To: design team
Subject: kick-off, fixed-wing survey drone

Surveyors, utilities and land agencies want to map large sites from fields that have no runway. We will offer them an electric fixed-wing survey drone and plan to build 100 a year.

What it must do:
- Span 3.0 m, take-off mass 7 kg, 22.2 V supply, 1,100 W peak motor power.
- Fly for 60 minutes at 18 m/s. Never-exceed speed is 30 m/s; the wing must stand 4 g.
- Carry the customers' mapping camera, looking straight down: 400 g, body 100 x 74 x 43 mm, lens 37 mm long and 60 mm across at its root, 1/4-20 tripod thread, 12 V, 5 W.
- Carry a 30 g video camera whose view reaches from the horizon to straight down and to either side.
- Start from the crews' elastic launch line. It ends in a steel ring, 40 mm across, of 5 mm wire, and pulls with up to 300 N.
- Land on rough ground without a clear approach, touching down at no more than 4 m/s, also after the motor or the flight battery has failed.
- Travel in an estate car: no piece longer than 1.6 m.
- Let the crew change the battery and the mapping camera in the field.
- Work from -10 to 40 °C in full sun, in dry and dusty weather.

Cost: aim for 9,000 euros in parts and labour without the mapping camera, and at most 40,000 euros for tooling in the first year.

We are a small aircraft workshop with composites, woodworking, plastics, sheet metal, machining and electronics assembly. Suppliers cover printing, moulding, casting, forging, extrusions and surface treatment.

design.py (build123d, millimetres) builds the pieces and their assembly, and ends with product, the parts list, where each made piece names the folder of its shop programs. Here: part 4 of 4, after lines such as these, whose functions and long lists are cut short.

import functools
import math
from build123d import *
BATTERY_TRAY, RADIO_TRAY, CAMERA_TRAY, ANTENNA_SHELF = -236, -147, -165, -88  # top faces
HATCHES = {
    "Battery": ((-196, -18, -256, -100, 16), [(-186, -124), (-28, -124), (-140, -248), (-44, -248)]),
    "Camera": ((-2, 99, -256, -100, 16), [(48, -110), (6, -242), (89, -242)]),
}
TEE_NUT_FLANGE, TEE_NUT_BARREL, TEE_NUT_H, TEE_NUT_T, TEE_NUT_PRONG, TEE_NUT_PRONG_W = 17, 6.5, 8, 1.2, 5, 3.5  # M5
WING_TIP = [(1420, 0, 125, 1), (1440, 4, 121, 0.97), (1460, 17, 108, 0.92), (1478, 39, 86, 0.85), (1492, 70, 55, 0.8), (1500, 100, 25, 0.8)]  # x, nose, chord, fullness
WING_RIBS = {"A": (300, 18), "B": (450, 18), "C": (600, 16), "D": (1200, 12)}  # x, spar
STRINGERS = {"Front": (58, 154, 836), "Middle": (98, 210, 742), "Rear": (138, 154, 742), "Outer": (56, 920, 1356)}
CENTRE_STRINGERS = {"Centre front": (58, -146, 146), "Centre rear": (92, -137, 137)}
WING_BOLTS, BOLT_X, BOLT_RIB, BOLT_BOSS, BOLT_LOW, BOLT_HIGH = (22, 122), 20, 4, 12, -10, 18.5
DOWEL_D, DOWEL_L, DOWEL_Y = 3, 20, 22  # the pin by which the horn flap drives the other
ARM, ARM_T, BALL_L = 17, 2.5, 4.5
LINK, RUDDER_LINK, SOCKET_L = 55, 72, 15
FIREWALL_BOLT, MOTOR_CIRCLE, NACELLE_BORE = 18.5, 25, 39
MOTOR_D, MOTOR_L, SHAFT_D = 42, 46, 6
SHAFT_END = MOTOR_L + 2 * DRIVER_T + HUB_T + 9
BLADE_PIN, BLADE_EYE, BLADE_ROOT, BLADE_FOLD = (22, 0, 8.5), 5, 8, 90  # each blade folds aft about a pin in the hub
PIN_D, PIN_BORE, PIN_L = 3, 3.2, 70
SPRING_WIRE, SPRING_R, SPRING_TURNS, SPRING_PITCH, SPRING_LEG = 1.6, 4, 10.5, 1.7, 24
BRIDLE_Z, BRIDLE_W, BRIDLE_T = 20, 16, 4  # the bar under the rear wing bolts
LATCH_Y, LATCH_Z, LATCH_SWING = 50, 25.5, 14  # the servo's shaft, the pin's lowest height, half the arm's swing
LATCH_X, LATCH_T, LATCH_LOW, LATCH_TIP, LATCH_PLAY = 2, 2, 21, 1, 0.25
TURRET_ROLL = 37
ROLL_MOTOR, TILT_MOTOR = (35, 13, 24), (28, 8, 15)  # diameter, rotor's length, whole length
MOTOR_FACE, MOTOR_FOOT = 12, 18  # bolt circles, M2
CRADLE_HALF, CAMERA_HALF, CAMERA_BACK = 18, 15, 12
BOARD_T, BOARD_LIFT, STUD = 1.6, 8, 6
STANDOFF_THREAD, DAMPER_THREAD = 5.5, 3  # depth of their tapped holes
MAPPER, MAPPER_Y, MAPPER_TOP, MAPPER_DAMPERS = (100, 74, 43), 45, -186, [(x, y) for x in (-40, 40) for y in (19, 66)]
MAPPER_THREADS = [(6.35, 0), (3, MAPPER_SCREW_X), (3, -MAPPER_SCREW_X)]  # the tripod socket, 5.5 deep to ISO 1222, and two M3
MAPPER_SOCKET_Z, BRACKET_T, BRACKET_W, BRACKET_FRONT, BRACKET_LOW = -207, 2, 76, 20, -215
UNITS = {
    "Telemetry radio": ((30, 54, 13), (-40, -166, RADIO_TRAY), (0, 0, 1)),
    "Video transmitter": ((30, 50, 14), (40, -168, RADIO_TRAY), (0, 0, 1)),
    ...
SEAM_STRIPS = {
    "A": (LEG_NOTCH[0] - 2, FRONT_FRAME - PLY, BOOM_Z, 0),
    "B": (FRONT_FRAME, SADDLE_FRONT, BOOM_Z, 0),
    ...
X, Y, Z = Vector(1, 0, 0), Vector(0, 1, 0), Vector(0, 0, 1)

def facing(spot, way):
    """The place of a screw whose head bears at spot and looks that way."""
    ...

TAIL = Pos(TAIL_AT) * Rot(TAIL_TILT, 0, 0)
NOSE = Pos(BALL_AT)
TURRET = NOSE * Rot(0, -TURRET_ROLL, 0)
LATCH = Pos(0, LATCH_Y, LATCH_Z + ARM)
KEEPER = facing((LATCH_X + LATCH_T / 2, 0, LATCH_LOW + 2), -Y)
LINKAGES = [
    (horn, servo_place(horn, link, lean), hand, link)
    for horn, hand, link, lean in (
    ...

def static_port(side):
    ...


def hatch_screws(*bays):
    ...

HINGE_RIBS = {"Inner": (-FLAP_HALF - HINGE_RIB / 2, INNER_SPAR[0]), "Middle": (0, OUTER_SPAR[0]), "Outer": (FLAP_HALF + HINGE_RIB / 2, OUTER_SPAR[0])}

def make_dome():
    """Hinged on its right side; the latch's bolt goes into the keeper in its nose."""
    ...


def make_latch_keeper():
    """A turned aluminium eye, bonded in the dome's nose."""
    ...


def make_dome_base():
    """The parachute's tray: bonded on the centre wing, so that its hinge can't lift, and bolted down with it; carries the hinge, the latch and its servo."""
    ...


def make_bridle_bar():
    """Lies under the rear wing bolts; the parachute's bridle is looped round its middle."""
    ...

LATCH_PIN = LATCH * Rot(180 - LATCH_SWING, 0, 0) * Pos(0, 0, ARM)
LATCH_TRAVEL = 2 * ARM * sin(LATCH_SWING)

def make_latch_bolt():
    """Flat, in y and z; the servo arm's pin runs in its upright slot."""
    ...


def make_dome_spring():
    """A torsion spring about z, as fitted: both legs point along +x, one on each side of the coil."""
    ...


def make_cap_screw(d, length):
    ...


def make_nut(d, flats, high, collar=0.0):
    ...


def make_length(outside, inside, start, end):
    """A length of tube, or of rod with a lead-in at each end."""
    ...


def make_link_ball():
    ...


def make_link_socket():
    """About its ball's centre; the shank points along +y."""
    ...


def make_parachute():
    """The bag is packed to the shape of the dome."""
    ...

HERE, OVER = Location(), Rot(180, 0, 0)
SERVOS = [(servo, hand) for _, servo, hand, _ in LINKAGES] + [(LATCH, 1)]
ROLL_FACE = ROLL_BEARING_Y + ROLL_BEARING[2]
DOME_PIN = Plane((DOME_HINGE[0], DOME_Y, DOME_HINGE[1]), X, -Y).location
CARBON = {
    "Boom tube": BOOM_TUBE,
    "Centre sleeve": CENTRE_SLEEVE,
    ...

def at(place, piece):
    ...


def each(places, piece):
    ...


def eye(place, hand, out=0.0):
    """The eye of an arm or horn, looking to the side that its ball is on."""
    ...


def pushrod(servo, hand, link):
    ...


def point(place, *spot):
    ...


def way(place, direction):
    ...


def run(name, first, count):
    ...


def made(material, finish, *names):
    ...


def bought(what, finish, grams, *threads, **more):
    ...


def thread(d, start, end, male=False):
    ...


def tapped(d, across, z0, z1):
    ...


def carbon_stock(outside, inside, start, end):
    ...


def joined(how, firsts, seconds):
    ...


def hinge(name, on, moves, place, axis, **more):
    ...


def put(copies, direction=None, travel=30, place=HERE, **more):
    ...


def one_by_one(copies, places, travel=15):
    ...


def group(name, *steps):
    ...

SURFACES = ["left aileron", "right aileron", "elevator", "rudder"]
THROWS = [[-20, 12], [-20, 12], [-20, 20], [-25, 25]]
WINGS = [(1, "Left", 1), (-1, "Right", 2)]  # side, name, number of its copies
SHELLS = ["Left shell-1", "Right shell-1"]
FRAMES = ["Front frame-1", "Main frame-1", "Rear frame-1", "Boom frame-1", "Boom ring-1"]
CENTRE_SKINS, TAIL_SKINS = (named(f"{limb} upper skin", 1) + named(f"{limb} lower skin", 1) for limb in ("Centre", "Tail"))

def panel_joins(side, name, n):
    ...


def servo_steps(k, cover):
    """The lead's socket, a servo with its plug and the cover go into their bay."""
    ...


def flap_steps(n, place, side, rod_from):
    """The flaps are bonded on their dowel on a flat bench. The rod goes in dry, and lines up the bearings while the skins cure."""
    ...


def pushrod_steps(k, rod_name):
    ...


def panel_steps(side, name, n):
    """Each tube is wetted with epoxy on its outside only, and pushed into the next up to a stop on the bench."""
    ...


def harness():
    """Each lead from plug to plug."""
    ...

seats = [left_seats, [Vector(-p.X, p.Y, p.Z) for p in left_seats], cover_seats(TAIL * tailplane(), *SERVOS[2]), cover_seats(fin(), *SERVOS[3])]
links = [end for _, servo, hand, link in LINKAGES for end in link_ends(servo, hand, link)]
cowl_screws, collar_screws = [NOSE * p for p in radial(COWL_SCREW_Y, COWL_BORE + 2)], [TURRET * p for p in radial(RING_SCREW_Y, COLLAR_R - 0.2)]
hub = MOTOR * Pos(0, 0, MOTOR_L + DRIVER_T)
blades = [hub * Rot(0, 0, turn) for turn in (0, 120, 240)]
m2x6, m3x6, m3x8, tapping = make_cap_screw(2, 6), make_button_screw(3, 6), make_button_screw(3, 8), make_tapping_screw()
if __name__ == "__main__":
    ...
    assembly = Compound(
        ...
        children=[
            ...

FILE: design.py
            *each([servo * Pos(spot) for (servo, _), spots in zip(SERVOS, seats) for spot in spots], tapping),  # Cover screw
            *each([eye(place, hand) for horn, servo, hand, _ in LINKAGES for place in (servo, horn)], make_link_ball()),  # Link ball
            *each(links, make_link_socket()),  # Link socket
            *[pushrod(*linkage[1:]) for linkage in LINKAGES[:3]],  # Pushrod
            pushrod(*LINKAGES[3][1:]),  # Rudder pushrod
            *each([eye(servo, hand, BALL_L) for _, servo, hand, _ in LINKAGES], make_cap_screw(2, 8)),  # Arm screw
            *each([eye(horn, hand, BALL_L) for horn, _, hand, _ in LINKAGES], make_cap_screw(2, 10)),  # Horn screw
            *each([eye(horn, hand, -ARM_T) * OVER for horn, _, hand, _ in LINKAGES], make_nut(2, 4, 1.6)),  # Horn nut
            at(HERE, make_dome_base()),  # Dome base
            at(Pos(0, WING_BOLTS[1], BRIDLE_Z), make_bridle_bar()),  # Bridle bar
            at(HERE, make_dome()),  # Dome
            at(KEEPER, make_latch_keeper()),  # Latch keeper
            at(DOME_PIN, make_length(PIN_D, 0, -PIN_L / 2, PIN_L / 2)),  # Dome pin
            at(DOME_PIN, make_dome_spring()),  # Dome spring
            at(Plane.YZ.offset(LATCH_X).location, make_latch_bolt()),  # Latch bolt
            at(LATCH_PIN * facing((LATCH_X + LATCH_T + 0.3, 0, 0), X), m2x6),  # Latch pin
            at(HERE, make_parachute()),  # Parachute
        ]
    )

    ORANGE, NYLON, BLACK, STEEL = "#f7860f paint", "white plastic", "black plastic", "stainless steel"
    motor = "brushless outrunner motor 42 x 46, 450 KV, 22.2 V 1100 W, M6 shaft with knurled propeller driver"
    servo_unit = "digital wing servo 35 x 30 x 10, 6 V, 1.7 A stalled, metal gears, 0.8 N m, with aluminium arm"
    propeller = "three-blade folding pusher propeller 340 x 230, left-hand pitch, carbon-filled nylon blades in an aluminium hub"
    servo_connector = "keyed three-pin servo connector with latch, 3 A"
    roll_motor, tilt_motor = (f"gimbal motor {d} x {whole}, 12 V, hollow shaft, magnetic encoder" for d, _, whole in (ROLL_MOTOR, TILT_MOTOR))
    pillar_threads = lambda depth: (thread(3, (0, 0, 0), (0, 0, -STUD), True), thread(3, (0, 0, BOARD_LIFT), (0, 0, BOARD_LIFT - depth)))
    standard = {
        "INSERT M3x5": ["Hatch insert", "Firewall insert", "Cowl insert", "Bracket insert", "Collar insert", "Shoe insert"],
        "INSERT M4x8": ["Tail insert"],
        "INSERT M5x8": ["Wing insert"],
        "ISO7380 M3x4": ["Damper screw"],
        "ISO7380 M3x6": ["Hatch screw", "Mounting screw", "Camera screw", "Cowl screw"],
        "ISO7380 M3x8": ["Firewall screw", "Shoe screw"],
        "ISO7380 M3x20": ["Hook screw"],
        "ISO7380 M4x12": ["Panel screw"],
        "ISO7380 M4x30": ["Tail screw"],
        "ISO7380 M5x30": ["Leg screw"],
        "ISO7380 M5x40": ["Wing bolt"],
        "ISO4762 M2x6": ["Stator screw", "Cradle screw", "Latch pin"],
        "ISO4762 M2x8": ["Arm screw"],
        "ISO4762 M2x10": ["Horn screw"],
        "ISO4762 M2x16": ["Yoke screw"],
        "ISO4762 M3x8": ["Bracket screw"],
        "ISO4762 M3x14": ["Motor screw"],
        "ISO10642 M3x8": ["Collar screw"],
        "TAPPING 2.2x6.5": ["Servo screw", "Cover screw"],
        "ISO4032 M2": ["Horn nut"],
        "ISO4032 M3": ["Tray nut"],
        "ISO10511 M3": ["Hook nut"],
        "ISO7040 M6": ["Propeller nut"],
        "ISO7089 M4": ["Panel washer"],
        "ISO2338 3x10": ["Tilt pin"],
        f"ISO2338 {DOWEL_D}x{DOWEL_L}": ["Drive dowel"],
        f"ROD M2x{LINK - SOCKET_L}": ["Pushrod"],
        f"ROD M2x{RUDDER_LINK - SOCKET_L}": ["Rudder pushrod"],
        "BEARING 6803": ["Roll bearing outer", "Roll bearing inner"],
        "BEARING 683": ["Tilt bearing outer", "Tilt bearing inner"],
    }
    rods = [*run("Pushrod", 1, 3), "Rudder pushrod-1"]
    surface_copies = [[f"Horn flap-{n}", f"Flap-{n}", f"Torque rod-{n}", f"Drive dowel-{n}"] for n in (1, 2, 3)] + [["Rudder-1"]]
    inserts = {"Wing saddle-1": run("Wing insert", 1, 4) + run("Firewall insert", 1, 4), "Battery hatch frame-1": run("Hatch insert", 1, 4), "Camera hatch frame-1": run("Hatch insert", 5, 3), "Camera shoe-1": run("Shoe insert", 1, 2), "Nose frame-1": run("Cowl insert", 1, 4) + run("Bracket insert", 1, 2), "Turret yoke-1": run("Collar insert", 1, 4), "Fin-1": run("Tail insert", 1, 2)}
    on_radio_tray = [f"{name}-1" for name, (_, spot, _) in UNITS.items() if spot[2] == RADIO_TRAY]
    seam_strips, centre_stringers = [f"Seam strip {k}-1" for k in SEAM_STRIPS], [f"{k} stringer-1" for k in CENTRE_STRINGERS]
    folds = [f"blade {n}" for n in (1, 2, 3)]
    spring_tip = lambda side: point(DOME_PIN, SPRING_LEG, side * SPRING_R, -side * SPRING_TURNS * SPRING_PITCH / 2)

    product = {
        "name": "Fixed-wing survey drone",
        "yearly": 100,
        "pieces": {
            **made("ABS", ORANGE, "Left shell", "Right shell", *[f"{limb} {half} skin" for limb in ("Left", "Right", "Centre", "Tail") for half in ("upper", "lower")]),
            **made("ABS", NYLON, "Left nose lap", "Right nose lap", "Inner cove web", "Outer cove web", "Elevator web", *[f"{k} stringer" for k in STRINGERS | CENTRE_STRINGERS]),
            **made("PA12", ORANGE, "Wing saddle", "Belly pan", "Battery hatch", "Camera hatch", "Leg mount", "Leg cover", "Nose cowl", "Turret collar", "Left wing tip", "Right wing tip", "Left root rib", "Right root rib", "Fin", "Rudder", "Tail tip", "Tail centre rib", "Flap", "Horn flap", "Dome", "Dome base"),
            **made("PA12", ORANGE, *[f"{limb} servo cover" for limb in ("Left", "Right", "Tail", "Fin")], *[f"{k} hinge rib" for k in HINGE_RIBS]),
            **made("PA12", NYLON, "Battery hatch frame", "Camera hatch frame", "Bolt rib", "Left end rib", "Right end rib", *[f"{limb} servo frame" for limb in ("Left", "Right", "Tail")]),
            **made("PA12", NYLON, "Centre nose lap", "Tail nose lap", "Camera shoe", *[copy[:-2] for copy in seam_strips]),
            **made("PA12", BLACK, "Air scoop", "Nose frame", "Roll bracket", "Turret yoke", "Camera cradle"),
            **made("plywood", "birch", *[copy[:-2] for copy in FRAMES], "Battery tray", "Tray bearer", "Battery stop", "Radio tray", "Camera tray", "Antenna shelf", *[f"Rib {k}" for k in WING_RIBS], "Tail rib"),
            **made("aluminium 6061-T6", "aluminium", "Firewall", "Wing tongue", "Bridle bar", "Propeller washer", "Latch keeper", "Roll hub"),
            **made("aluminium 5052-H32", "aluminium", "Camera bracket"),
            **made("stainless steel 304", STEEL, "Launch hook", "Latch bolt"),
            **made("spring steel", "blackened steel", "Dome spring"),
            **made("spring steel", "zinc steel", "Leg"),
            **made("PC", "smoked black clear", "Nose ball"),
            **made("acrylic", "clear", "Camera port"),
            **made("FR4", "green", "Power board", "Autopilot board"),
            **{name: {"bought": what} for what, names in standard.items() for name in names},
            **{name: carbon_stock(*sizes) for name, sizes in CARBON.items()},
            "Flight battery": bought("lithium polymer pack 6S2P 22.2 V 16 Ah with 80 A fuse, protection and thermistor, XT90", "blue plastic", 1950),
            "Backup battery": bought("lithium polymer pack 3S 11.1 V 450 mAh, 10 A, with protection and thermistor", "grey plastic", 42),
            "Battery strap": bought("hook-and-loop battery strap 20 wide", "black fabric", 7, material="webbing", flexible=True),
            "Controller tie": bought("heat-stabilised nylon cable tie 3.6 x 200", BLACK, 0.7, material="PA6", flexible=True),
            "Leg nut": bought("tee nut M5 x 8, four prongs, steel", "zinc steel", 2.7, thread(5, (0, 0, TEE_NUT_T - TEE_NUT_H), (0, 0, TEE_NUT_T)), material="mild steel"),
            "Leg washer": bought("large or penny washer ISO7093 M5, 15 x 1, zinc steel", "zinc steel", 1.2, material="mild steel"),
            "Motor spacer": bought("aluminium round spacer M3 x 6, plain, outside 6", "aluminium", 0.33, material="aluminium 6061-T6"),
            "Standoff": bought("brass board pillar M3 x 8 with a stud 6 long", "brass", 1.8, *pillar_threads(STANDOFF_THREAD)),
            "Damper": bought("rubber buffer mount 8 x 8 M3, stud 6 mm and tapped hole", "black rubber", 1.5, *pillar_threads(DAMPER_THREAD)),
            "Mapping camera": bought("61 MP mapping camera with 35 mm lens, 12 V 5 W, 1/4-20 socket and two M3", BLACK, 400, *[thread(d, *[(x, MAPPER[1] / 2 - depth, MAPPER_SOCKET_Z - MAPPER_TOP) for depth in (0, 5.5)]) for d, x in MAPPER_THREADS]),
            "Tripod screw": bought("socket cap screw 1/4-20 x 1/4", STEEL, 5, thread(6.35, (0, 0, 0), (0, 0, -6.35), True), material="stainless steel 304"),
            "Telemetry radio": bought("telemetry radio 900 MHz with antenna, 5 V 1 W", BLACK, 22),
            "Video transmitter": bought("video transmitter 5.8 GHz with antenna, 12 V 3 W", "aluminium", 28),
            "Control receiver": bought("control receiver 2.4 GHz, 5 V 0.3 W", BLACK, 6),
            "Airspeed sensor": bought("differential pressure airspeed sensor with two static nipples, I2C, 5 V 0.05 W", BLACK, 5),
            "Satellite receiver": bought("dual-band GNSS receiver with patch antenna, 5 V 0.6 W", BLACK, 35),
            "Compass": bought("three-axis magnetometer module, I2C, 5 V 0.02 W", BLACK, 3),
            "Gimbal controller": bought("two-axis brushless gimbal controller, 12 V 6 W", BLACK, 12),
            "Speed controller": bought("brushless speed controller 6S 60 A with finned heat sink; logic and brake run on the 6 V of its pulse lead", "red plastic", 68),
            "Arming socket": bought("XT90 anti-spark arming socket with loop key, 90 A", "yellow plastic", 9),
            "Arming key": bought("XT90 anti-spark arming socket with loop key, 90 A", "red plastic", 10),  # it pulls out, and goes in last before a flight
            "Wing socket": bought("eight-pin wing socket, 5 A", "green plastic", 2),
            "Wing plug": bought("eight-pin wing plug, 5 A", "green plastic", 2),
            "Saddle socket": bought("fifteen-pin socket, 5 A", "green plastic", 4),
            "Saddle plug": bought("fifteen-pin plug, 5 A", "green plastic", 4),
            "Tail socket": bought("keyed three-pin socket, 3 A", "green plastic", 0.5),
            "Tail plug": bought("keyed three-pin plug, 3 A", "green plastic", 0.5),
            "Servo socket": bought(servo_connector, BLACK, 0.5),
            "Servo plug": bought(servo_connector, BLACK, 0.5),
            "Motor stator": bought(motor, "black paint", 125, *tapped(3, MOTOR_CIRCLE, 0, 7)),
            "Motor rotor": bought(motor, "black paint", 85, thread(SHAFT_D, (0, 0, SHAFT_END), (0, 0, SHAFT_END - 16), True)),
            "Dome pin": bought(f"ground stainless rod {PIN_D}, {PIN_L} long", STEEL, 3.9, material="stainless steel 304"),
            "Propeller": bought(propeller, "black paint", 28),
            "Propeller blade": bought(propeller, BLACK, 11),
            "Pitot tube": bought("pitot tube 4 x 76 with hose nipple, aluminium", "aluminium", 2.4, material="aluminium 6061-T6"),
            "Static port": bought("flush static port with hose nipple, aluminium", "aluminium", 0.3, material="aluminium 6061-T6"),
            "Roll stator": bought(roll_motor, "black paint", 30, *tapped(2, MOTOR_FOOT, ROLL_MOTOR[2], ROLL_MOTOR[2] - 4.5)),
            "Roll rotor": bought(roll_motor, "black paint", 27, *tapped(2, MOTOR_FACE, 0, 5)),
            "Tilt stator": bought(tilt_motor, "black paint", 15, *tapped(2, MOTOR_FOOT, TILT_MOTOR[2], TILT_MOTOR[2] - 4.5)),
            "Tilt rotor": bought(tilt_motor, "black paint", 13, *tapped(2, MOTOR_FACE, 0, 5)),
            "Nose camera": bought("HD video camera with stabiliser's inertial sensor, 5 V 1.5 W", BLACK, 30, *[thread(2, (0, CAMERA_BACK, z), (0, CAMERA_BACK - 5, z)) for z in (-8, 8)]),
            "Servo case": bought(servo_unit, "#30343c plastic", 22),
            "Servo arm": bought(servo_unit, "red paint", 3, thread(2, (-ARM_T / 2, 0, ARM), (ARM_T / 2, 0, ARM))),
            "Link ball": bought("ball link M2", "brass", 0.4),
            "Link socket": bought("ball link M2", BLACK, 0.3, thread(2, (0, SOCKET_L, 0), (0, SOCKET_L - 9, 0))),
            "Parachute": bought("annular parachute 2.7 m, drag coefficient 2.2, light ripstop nylon, packed in its bag with aramid bridle and sprung pilot chute", "red fabric", 330),
        },
        "bodies": {
            "airframe": SHELLS,
            "propeller": ["Motor rotor-1", "Propeller washer-1", "Propeller-1", "Propeller nut-1"],
            **{name: [f"Propeller blade-{n}"] for n, name in enumerate(folds, 1)},
            "turret": ["Turret yoke-1", "Roll hub-1", "Turret collar-1", "Nose ball-1", "Roll rotor-1", "Roll bearing inner-1", "Tilt stator-1", "Tilt bearing outer-1", *run("Yoke screw", 1, 4), *run("Stator screw", 5, 4), *run("Collar insert", 1, 4), *run("Collar screw", 1, 4)],
            "camera": ["Camera cradle-1", "Nose camera-1", "Tilt rotor-1", "Tilt bearing inner-1", "Tilt pin-1", *run("Cradle screw", 1, 6)],
            **{name: [*surface_copies[n - 1], f"Link ball-{2 * n}", f"Horn screw-{n}", f"Horn nut-{n}"] for n, name in enumerate(SURFACES, 1)},
            **{f"{name} arm": [f"Servo arm-{n}", f"Link ball-{2 * n - 1}", f"Arm screw-{n}"] for n, name in enumerate(SURFACES, 1)},
            **{f"{name} rod": [rods[n - 1], *run("Link socket", 2 * n - 1, 2)] for n, name in enumerate(SURFACES, 1)},
            "dome": ["Dome-1", "Latch keeper-1"],
            "latch arm": ["Servo arm-5", "Latch pin-1"],
            "latch bolt": ["Latch bolt-1"],
        },
        "joins": [
            [*SHELLS, "glue"],
            *joined("glue", SHELLS, [*FRAMES, "Wing saddle-1", "Belly pan-1", "Leg mount-1", "Nose frame-1", "Fin-1", "Air scoop-1", *seam_strips]),
            *[[shell, f"Static port-{n}", "glue"] for n, shell in enumerate(SHELLS, 1)],
            *joined("glue", ["Battery tray-1", "Radio tray-1", *run("Tray bearer", 1, 2)], FRAMES[:2]),
            *joined("glue", ["Camera tray-1"], [*FRAMES[1:3], "Arming socket-1"]),
            ["Antenna shelf-1", "Front frame-1", "glue"],
            *joined("glue", ["Boom tube-1"], [*FRAMES[2:], "Fin-1"]),
            *joined("glue", ["Wing saddle-1"], [*FRAMES[1:3], "Saddle socket-1"]),
            *joined("glue", ["Belly pan-1"], ["Main frame-1", "Camera port-1"]),
            *joined("glue", ["Battery tray-1"], run("Battery stop", 1, 2) + run("Tray bearer", 1, 2)),
            *joined("glue", ["Right shell-1"], [f"{bay} hatch frame-1" for bay in HATCHES]),
            # these units stick on foam tape and peel off
            *joined("glue", ["Radio tray-1"], on_radio_tray),
            ["Antenna shelf-1", "Satellite receiver-1", "glue"],
            *joined("glue", ["Front frame-1"], ["Gimbal controller-1", "Airspeed sensor-1"]),
            ["Rear frame-1", "Control receiver-1", "glue"],
            ["Rib C-1", "Compass-1", "glue"],
            *joined("tie", run("Controller tie", 1, 2), ["Speed controller-1", "Main frame-1"]),
            *joined("tie", run("Battery strap", 1, 2), ["Flight battery-1", "Battery tray-1"]),  # drawn tight and closed by hook and loop
            *[[host, copy, "press"] for host, copies in inserts.items() for copy in copies],  # knurled inserts, melted in
            *joined("glue", ["Leg mount-1"], run("Leg nut", 1, 2)),
            ["Nose cowl-1", "Pitot tube-1", "glue"],
            ["Nose frame-1", "Roll bearing outer-1", "glue"],
            ["Roll hub-1", "Roll bearing inner-1", "glue"],
            ["Turret yoke-1", "Tilt bearing outer-1", "glue"],
            ["Turret collar-1", "Nose ball-1", "glue"],
            ["Tilt pin-1", "Camera cradle-1", "glue"],
            ["Tilt pin-1", "Tilt bearing inner-1", "glue"],
            [*CENTRE_SKINS, "glue"],
            *joined("glue", CENTRE_SKINS, ["Centre nose lap-1", *centre_stringers]),
            ["Joiner-1", "Centre sleeve-1", "glue"],
            *[pair for wing in WINGS for pair in panel_joins(*wing)],
            [*TAIL_SKINS, "glue"],
            *joined("glue", TAIL_SKINS, ["Tail centre rib-1", "Tail rib-1", "Tail servo frame-1", *run("Elevator web", 1, 2), *run("Tail tip", 1, 2), *run("Tail nose lap", 1, 2)]),
            *joined("glue", ["Tail centre rib-1"], ["Tail spar-1", "Tail plug-1"]),
            ["Tail servo frame-1", "Servo socket-3", "glue"],
            ["Bolt rib-1", "Servo socket-5", "glue"],
            # the rudder's pin passes the rudder dry, into a drop of epoxy that is put in its lower seat beforehand; its head is then sealed in with thickened epoxy, from above
            *joined("glue", ["Fin-1"], ["Fin spar-1", "Rudder pin-1", "Servo socket-4", "Tail socket-1"]),
            *[[f"{a}-{n}", f"{b}-{n}", "glue"] for n in (1, 2, 3) for a, b in (("Drive dowel", "Horn flap"), ("Drive dowel", "Flap"), ("Torque rod", "Horn flap"))],
            ["Dome-1", "Latch keeper-1", "glue"],
            *joined("glue", ["Dome base-1"], ["Dome pin-1", "Centre upper skin-1"]),
            # threadlocker on the threads that draw up against nothing, once their length is set
            *[[rod_name, socket, "glue"] for n, rod_name in enumerate(rods, 1) for socket in run("Link socket", 2 * n - 1, 2)],
            ["Latch pin-1", "Servo arm-5", "glue"],
            ["Parachute-1", "Dome base-1", "rests"],  # the dome shuts it in; when that opens, its pilot chute springs out and draws it off
        ],
        "joints": [
            hinge("propeller", "airframe", "propeller", hub, Z),
            # spin holds the blades out; once the motor is braked the air folds them aft, out of the parachute's way
            *[hinge(name, "propeller", name, blade * Pos(BLADE_PIN), -Y, range=[0, BLADE_FOLD], holds_by="load") for name, blade in zip(folds, blades)],
            hinge("camera roll", "airframe", "turret", NOSE * Pos(0, ROLL_FACE, 0), Y, range=[TURRET_ROLL - 90, TURRET_ROLL + 90]),
            hinge("camera tilt", "turret", "camera", TURRET, X, range=[-20, 90]),
            *[hinge(name, "airframe", name, horn, X, range=throw) for name, (horn, *_), throw in zip(SURFACES, LINKAGES, THROWS)],
            *[hinge(f"{name} servo", "airframe", f"{name} arm", servo, X) for name, (servo, _) in zip(SURFACES, SERVOS)],
            *[hinge(f"{name} link", f"{name} arm", f"{name} rod", near, Z) for name, near in zip(SURFACES, links[::2])],  # ball links at both ends, which work in one plane
            hinge("latch", "airframe", "latch arm", LATCH, X, range=[0, 2 * LATCH_SWING]),
            {"name": "latch slide", "type": "slide", "on": "airframe", "moves": "latch bolt", "at": point(KEEPER, 0, 0, -22), "axis": way(HERE, Y), "range": [0, round(LATCH_TRAVEL, 1) + 0.1]},
            hinge("dome", "airframe", "dome", DOME_PIN, Z, range=[0, 90], after={"latch": 2 * LATCH_SWING}, holds_by=["Latch bolt-1", "Latch keeper-1"]),
        ],
        "loops": [
            *[{"between": [f"{name} rod", name], "at": point(far), "axis": way(far, Z)} for name, far in zip(SURFACES, links[1::2])],
            {"between": ["latch bolt", "latch arm"], "type": "slot", "at": point(LATCH_PIN, LATCH_X + LATCH_T / 2, 0, 0), "axis": way(HERE, X), "along": way(HERE, Z)},
        ],
        "stops": [{"joint": "dome", "at": 90, "between": ["Dome-1", "Dome base-1"]}],
        "springs": [{"copy": "Dome spring-1", "from": ["airframe", spring_tip(-1)], "to": ["dome", spring_tip(1)]}],
        "drives": [
            {"joint": "propeller", "by": ["Motor stator-1", "Motor rotor-1"], "rated": 0.7, "peak": 1, "speed": 8000 * 6},  # 0.021 N m for each ampere
            {"joint": "camera roll", "by": ["Roll stator-1", "Roll rotor-1"], "rated": 0.05, "peak": 0.08, "speed": 120},
            {"joint": "camera tilt", "by": ["Tilt stator-1", "Tilt rotor-1"], "rated": 0.02, "peak": 0.03, "speed": 120},
            *[{"joint": name, "by": [f"Servo case-{n}", f"Servo arm-{n}"], "rated": 0.3, "peak": 0.8, "speed": 400} for n, name in enumerate([*SURFACES, "latch"], 1)],  # arm and horn are equally long
        ],
        "tools": [{"on": "Nose camera-1", "at": point(TURRET, 0, -36, 0), "payload_kg": 0}],  # both cameras are drawn as pieces; nothing more is carried
        "balances": True,
        # Supply rails
        #   22.2 V, 50 A: flight battery -> power board (shunt) -> arming key -> speed controller (60 A), on XT90 plugs and 12 AWG leads. Pulling the key stops the motor.
        #   A 7 A fuse on the power board feeds five converters. The 11.1 V backup battery, charged and plugged in with the flight battery, stands behind a diode at the input of all but the 12 V one,
        #   and an ideal diode (a P-channel switch and its controller) shuts off a dead or shorted flight battery. The autopilot reads both batteries' volts.
        #   6 V, 5 A, wing: two aileron servos, 3.4 A stalled.
        #   6 V, 5 A, tail: rudder and elevator servos, 3.4 A stalled.
        #   6 V, 3 A, latch: latch servo, 1.7 A stalled, and the speed controller's logic and brake. The three 6 V rails reach the autopilot's servo sockets by a 10 A plug with two grounds.
        #   5 V, 3 A: power board -> autopilot (3.3 V on board), radios, satellite receiver, compass, airspeed sensor.
        #   12 V, 2 A: power board -> gimbal controller, video transmitter, mapping camera.
        # Motors and sensors
        #   Propeller motor: three 13 AWG leads down the pylon's duct to bullet plugs on the speed controller; sensorless, braked electrically; pulse lead from the autopilot.
        #   Aileron servos: own driver and potentiometer; leads through the saddle's plug, the wing plugs and the ribs to a socket in each bay.
        #   Rudder and elevator servos: likewise; leads through the boom tube, the elevator's on up the fin's spar and through the tail plug.
        #   Latch servo: likewise; lead through the saddle's plug to a socket that stands through the dome's base.
        #   Roll motor and encoder: gimbal controller, own lead. Tilt motor and encoder: a bundle through the roll shaft. Nose camera: a bundle through both hollow shafts.
        #   Compass: lead through the left wing plug and the saddle's plug.
        #   Satellite receiver, telemetry radio, control receiver, airspeed sensor, gimbal controller, mapping camera: a lead each to the autopilot. Hoses join the pitot tube and both static ports to their sensor.
        #   The mapping camera's lead carries 12 V, and alone has a five-pin JST GH plug: supply, shutter and ground on pins 1, 3 and 5
        "cables": harness(),
        # Screws and plain nuts go in with removable threadlocker; those of the hatches and wing panels have a nylon patch. Leads are threaded with bare contacts, and get their sockets, before the shells and skins close
        "order": [
            group(
                "radio tray",
                put("Radio tray-1"),
                put(run("Standoff", 1, 4), Z, 10),
                put(run("Tray nut", 1, 4), -Z, 8),
                put("Power board-1", Z),
                put(run("Mounting screw", 1, 4), Z, 10),
                put(on_radio_tray, Z),
            ),
            group("camera shoe", put("Camera shoe-1"), put(run("Shoe insert", 1, 2), -X, 10), put(run("Damper", 5, 4), Z, 10), put(run("Damper screw", 5, 4), -Z, 10)),
            group(
                "camera tray",
                put("Camera tray-1"),
                put(run("Damper", 1, 4), Z, 10),
                put(run("Tray nut", 5, 4), -Z, 8),
                put("@camera shoe", -Z),
                put(run("Tray nut", 9, 4), Z, 8),
                put("Autopilot board-1", Z),
                put(run("Damper screw", 1, 4), Z, 10),
                put(["Arming socket-1", "Arming key-1"], Z),
            ),
            group("belly pan", put("Belly pan-1"), put("Camera port-1", Z), put("Launch hook-1", -Z, 50), put(run("Hook screw", 1, 2), X, 24), put(run("Hook nut", 1, 2), -X, 10)),
            group(
                "fin",
                put("Fin-1"),
                put(run("Tail insert", 1, 2), Z, 20, TAIL),
                put("Fin spar-1", Z, 230),
                put("Tail socket-1", Z, 20, TAIL),
                put("Rudder-1", Y, 90),
                put("Rudder pin-1", Z, 230),
                *servo_steps(3, "Fin servo cover-1"),
                *pushrod_steps(3, rods[3]),
            ),
            group("saddle", put("Wing saddle-1"), put(run("Wing insert", 1, 4), Z, 20), put(run("Firewall insert", 1, 4), Y, 10), put("Saddle socket-1", Z, 20)),
            group(
                "skeleton",
                put("Main frame-1"),
                put("Speed controller-1", -Y),
                put(run("Controller tie", 1, 2), in_place="tied"),
                put(run("Tray bearer", 1, 2), -Y),
                put(["Battery tray-1", "@radio tray"], -Y),
                put(run("Battery stop", 1, 2), Z),
                put("Front frame-1", -Y),
                put(["Antenna shelf-1", "Airspeed sensor-1"], Y),
                put("Satellite receiver-1", Z),
                put("Gimbal controller-1", -Y),
                put("@camera tray", Y),
                put("Rear frame-1", Y),
                put("Control receiver-1", -Y, 15),
                put("Boom tube-1", Y),
                put("Boom frame-1", Y, 640),
                put("Boom ring-1", Y, 360),
                put("@fin", Y, 140),
                put("@belly pan", -Z),
                put("@saddle", Z),
            ),
            group("roll drive", put("Roll bracket-1"), put(["Roll stator-1", "Roll rotor-1"], -Y), put(run("Stator screw", 1, 4), Y, 10)),
            group(
                "nose frame",
                put("Nose frame-1"),
                *one_by_one(run("Cowl insert", 1, 4), cowl_screws),
                put(run("Bracket insert", 1, 2), Y, 10),
                put(["Roll bearing outer-1", "Roll bearing inner-1"], Y, 15),
                put("@roll drive", Y),
                put(run("Bracket screw", 1, 2), Y, 35),
            ),
            group("leg mount", put("Leg mount-1"), put(run("Leg nut", 1, 2), Z, 14)),
            group("right shell", put("Right shell-1"), put([f"{bay} hatch frame-1" for bay in HATCHES], X, 100), *one_by_one(run("Hatch insert", 1, 7), hatch_screws(*HATCHES)), put("Static port-2", -Z, 10, static_port(-1))),
            put("Left shell-1"),
            put(seam_strips, -X),
            put("Static port-1", -Z, 10, static_port(1)),
            put("@skeleton", -X, 120),
            put("@nose frame", -X, 80),
            put("@leg mount", -X, 80),
            put("@right shell", -X, 120),
            put("Air scoop-1", Z),
            group("yoke", put("Turret yoke-1"), *one_by_one(run("Collar insert", 1, 4), collar_screws), put(["Tilt bearing outer-1", "Tilt bearing inner-1"], X, 10, TURRET)),
            put("Roll hub-1", -Y, 15),
            put("@yoke", -Y),
            put(run("Yoke screw", 1, 4), -Y, 20),
            group("cradle", put("Camera cradle-1"), put(["Tilt stator-1", "Tilt rotor-1"], -X, 20, TURRET), put(run("Cradle screw", 1, 4), X, 12, TURRET), put("Nose camera-1", -Y), put(run("Cradle screw", 5, 2), Y, 10)),
            put("@cradle", -Y, 40),
            put(run("Stator screw", 5, 4), -X, 10, TURRET),
            put("Tilt pin-1", X, 14, TURRET),
            group("ball", put("Turret collar-1"), put("Nose ball-1", Y, 80)),
            put("@ball", -Y, 70),
            *one_by_one(run("Collar screw", 1, 4), collar_screws),
            group("cowl", put("Nose cowl-1"), put("Pitot tube-1", -Y)),
            put("@cowl", -Y, 100),
            *one_by_one(run("Cowl screw", 1, 4), cowl_screws, 25),
            put("Leg-1", -Z, 50),
            put("Leg cover-1", -Z),
            put(run("Leg washer", 1, 2), -Z),
            put(run("Leg screw", 1, 2), -Z, 50),
            group("motor", put("Firewall-1"), put(run("Motor spacer", 1, 4), Y, 10), put(["Motor stator-1", "Motor rotor-1"], Y), put(run("Motor screw", 1, 4), -Y, 18)),
            put("@motor", Y),
            put(run("Firewall screw", 1, 4), Y, 12),
            group(
                "centre wing",
                put("Centre sleeve-1"),
                *[put(copies, X * side, 160) for side, name, n in WINGS for copies in (f"Bolt rib-{n}", f"{name} end rib-1", [f"Wing socket-{n}", *run("Wing tongue", 2 * n - 1, 2)])],
                put("Joiner-1", X, 460),
                put(["Saddle plug-1", "Servo socket-5", *centre_stringers], Z, 40),
                put("Centre lower skin-1", -Z),
                put("Centre nose lap-1", Z),
                put("Centre upper skin-1", Z),
            ),
            put("@centre wing", Z, 50),
            group(
                "dome base",
                put("Dome base-1"),
                put("Latch bolt-1", path=[way(HERE, Y * 31), way(HERE, Z * 40)]),
                put(["Servo case-5", "Servo arm-5"], Z, 40),
                put(run("Servo screw", 9, 2), Z, 12),
                put("Latch pin-1", X, 12),
            ),
            put("@dome base", Z, 50),
            put(["Bridle bar-1", "Servo plug-5"], Z),
            put(run("Wing bolt", 1, 4), Z, 50),
            put("Parachute-1", Z, 60),
            put("Dome spring-1", Z),
            put("Dome-1", Z, 100),
            put("Latch keeper-1", -Y, 14),
            put("Dome pin-1", Y, 80),
            *[step for wing in WINGS for step in (panel_steps(*wing), put(f"@{wing[1].lower()} panel", X * wing[0], 160))],
            put(run("Panel washer", 1, 4), Z, 10),
            put(run("Panel screw", 1, 4), Z, 20),
            group(
                "tailplane",
                put("Tail spar-1"),
                put("Tail centre rib-1", X, 320),
                put("Tail rib-1", -X, 160),
                put("Tail plug-1", -Z, 15, TAIL),
                put("Tail lower skin-1", -Z, 30, TAIL),
                put([*run("Elevator web", 1, 2), *run("Tail nose lap", 1, 2), "Tail servo frame-1"], Z, 30, TAIL),
                *flap_steps(3, TAIL, 1, X),
                put("Tail upper skin-1", Z, 30, TAIL),
                *[put(f"Tail tip-{n}", X * side, 20) for side, _, n in WINGS],
                *servo_steps(2, "Tail servo cover-1"),
                *pushrod_steps(2, rods[2]),
            ),
            put("@tailplane", Z, 30, TAIL),
            put(run("Tail screw", 1, 2), Z, 40, TAIL),
            group("mapping camera", put("Camera bracket-1"), put("Mapping camera-1", -Y, 90), put(["Tripod screw-1", *run("Camera screw", 1, 2)], Y, 12)),
            put("@mapping camera", -X, 160),
            put(run("Shoe screw", 1, 2), -X, 45),
            put("Flight battery-1", -X, 160),
            put(run("Battery strap", 1, 2), in_place="tied"),
            put([f"{bay} hatch-1" for bay in HATCHES], -X, 70),
            *one_by_one(run("Hatch screw", 1, 7), hatch_screws(*HATCHES)),
            *[put(copy, Y, 45) for copy in (["Propeller-1", *run("Propeller blade", 1, 3)], "Propeller washer-1", "Propeller nut-1")],
        ],
        "show": [
            {"move": {"propeller": 720, "camera roll": TURRET_ROLL, "camera tilt": 80, "elevator": 15}, "seconds": 1.2, "steady": True},
            {"move": {"propeller": 1440, "left aileron": -20, "right aileron": 12, "rudder": 22, "elevator": 0, "camera roll": TURRET_ROLL + 60}, "seconds": 1.2, "steady": True},
            {"move": {"propeller": 2160, "left aileron": 12, "right aileron": -20, "rudder": -22, "elevator": -15, "camera roll": -30, "camera tilt": 20}, "seconds": 1.2, "steady": True},
            {"move": {"propeller": 2520, "left aileron": 0, "right aileron": 0, "rudder": 0, "elevator": 0, "camera roll": 0, "camera tilt": 0}, "seconds": 1},
            {"move": dict.fromkeys(folds, BLADE_FOLD), "seconds": 0.6},
            {"move": {"latch": 2 * LATCH_SWING}, "seconds": 0.4},
            {"move": {"dome": 90}, "seconds": 1},
        ],
        "spec": {"grams": 7000, "size": [2 * WING_TIP[-1][0], None, None], "volts": 22.2, "watts": 1100},
    }
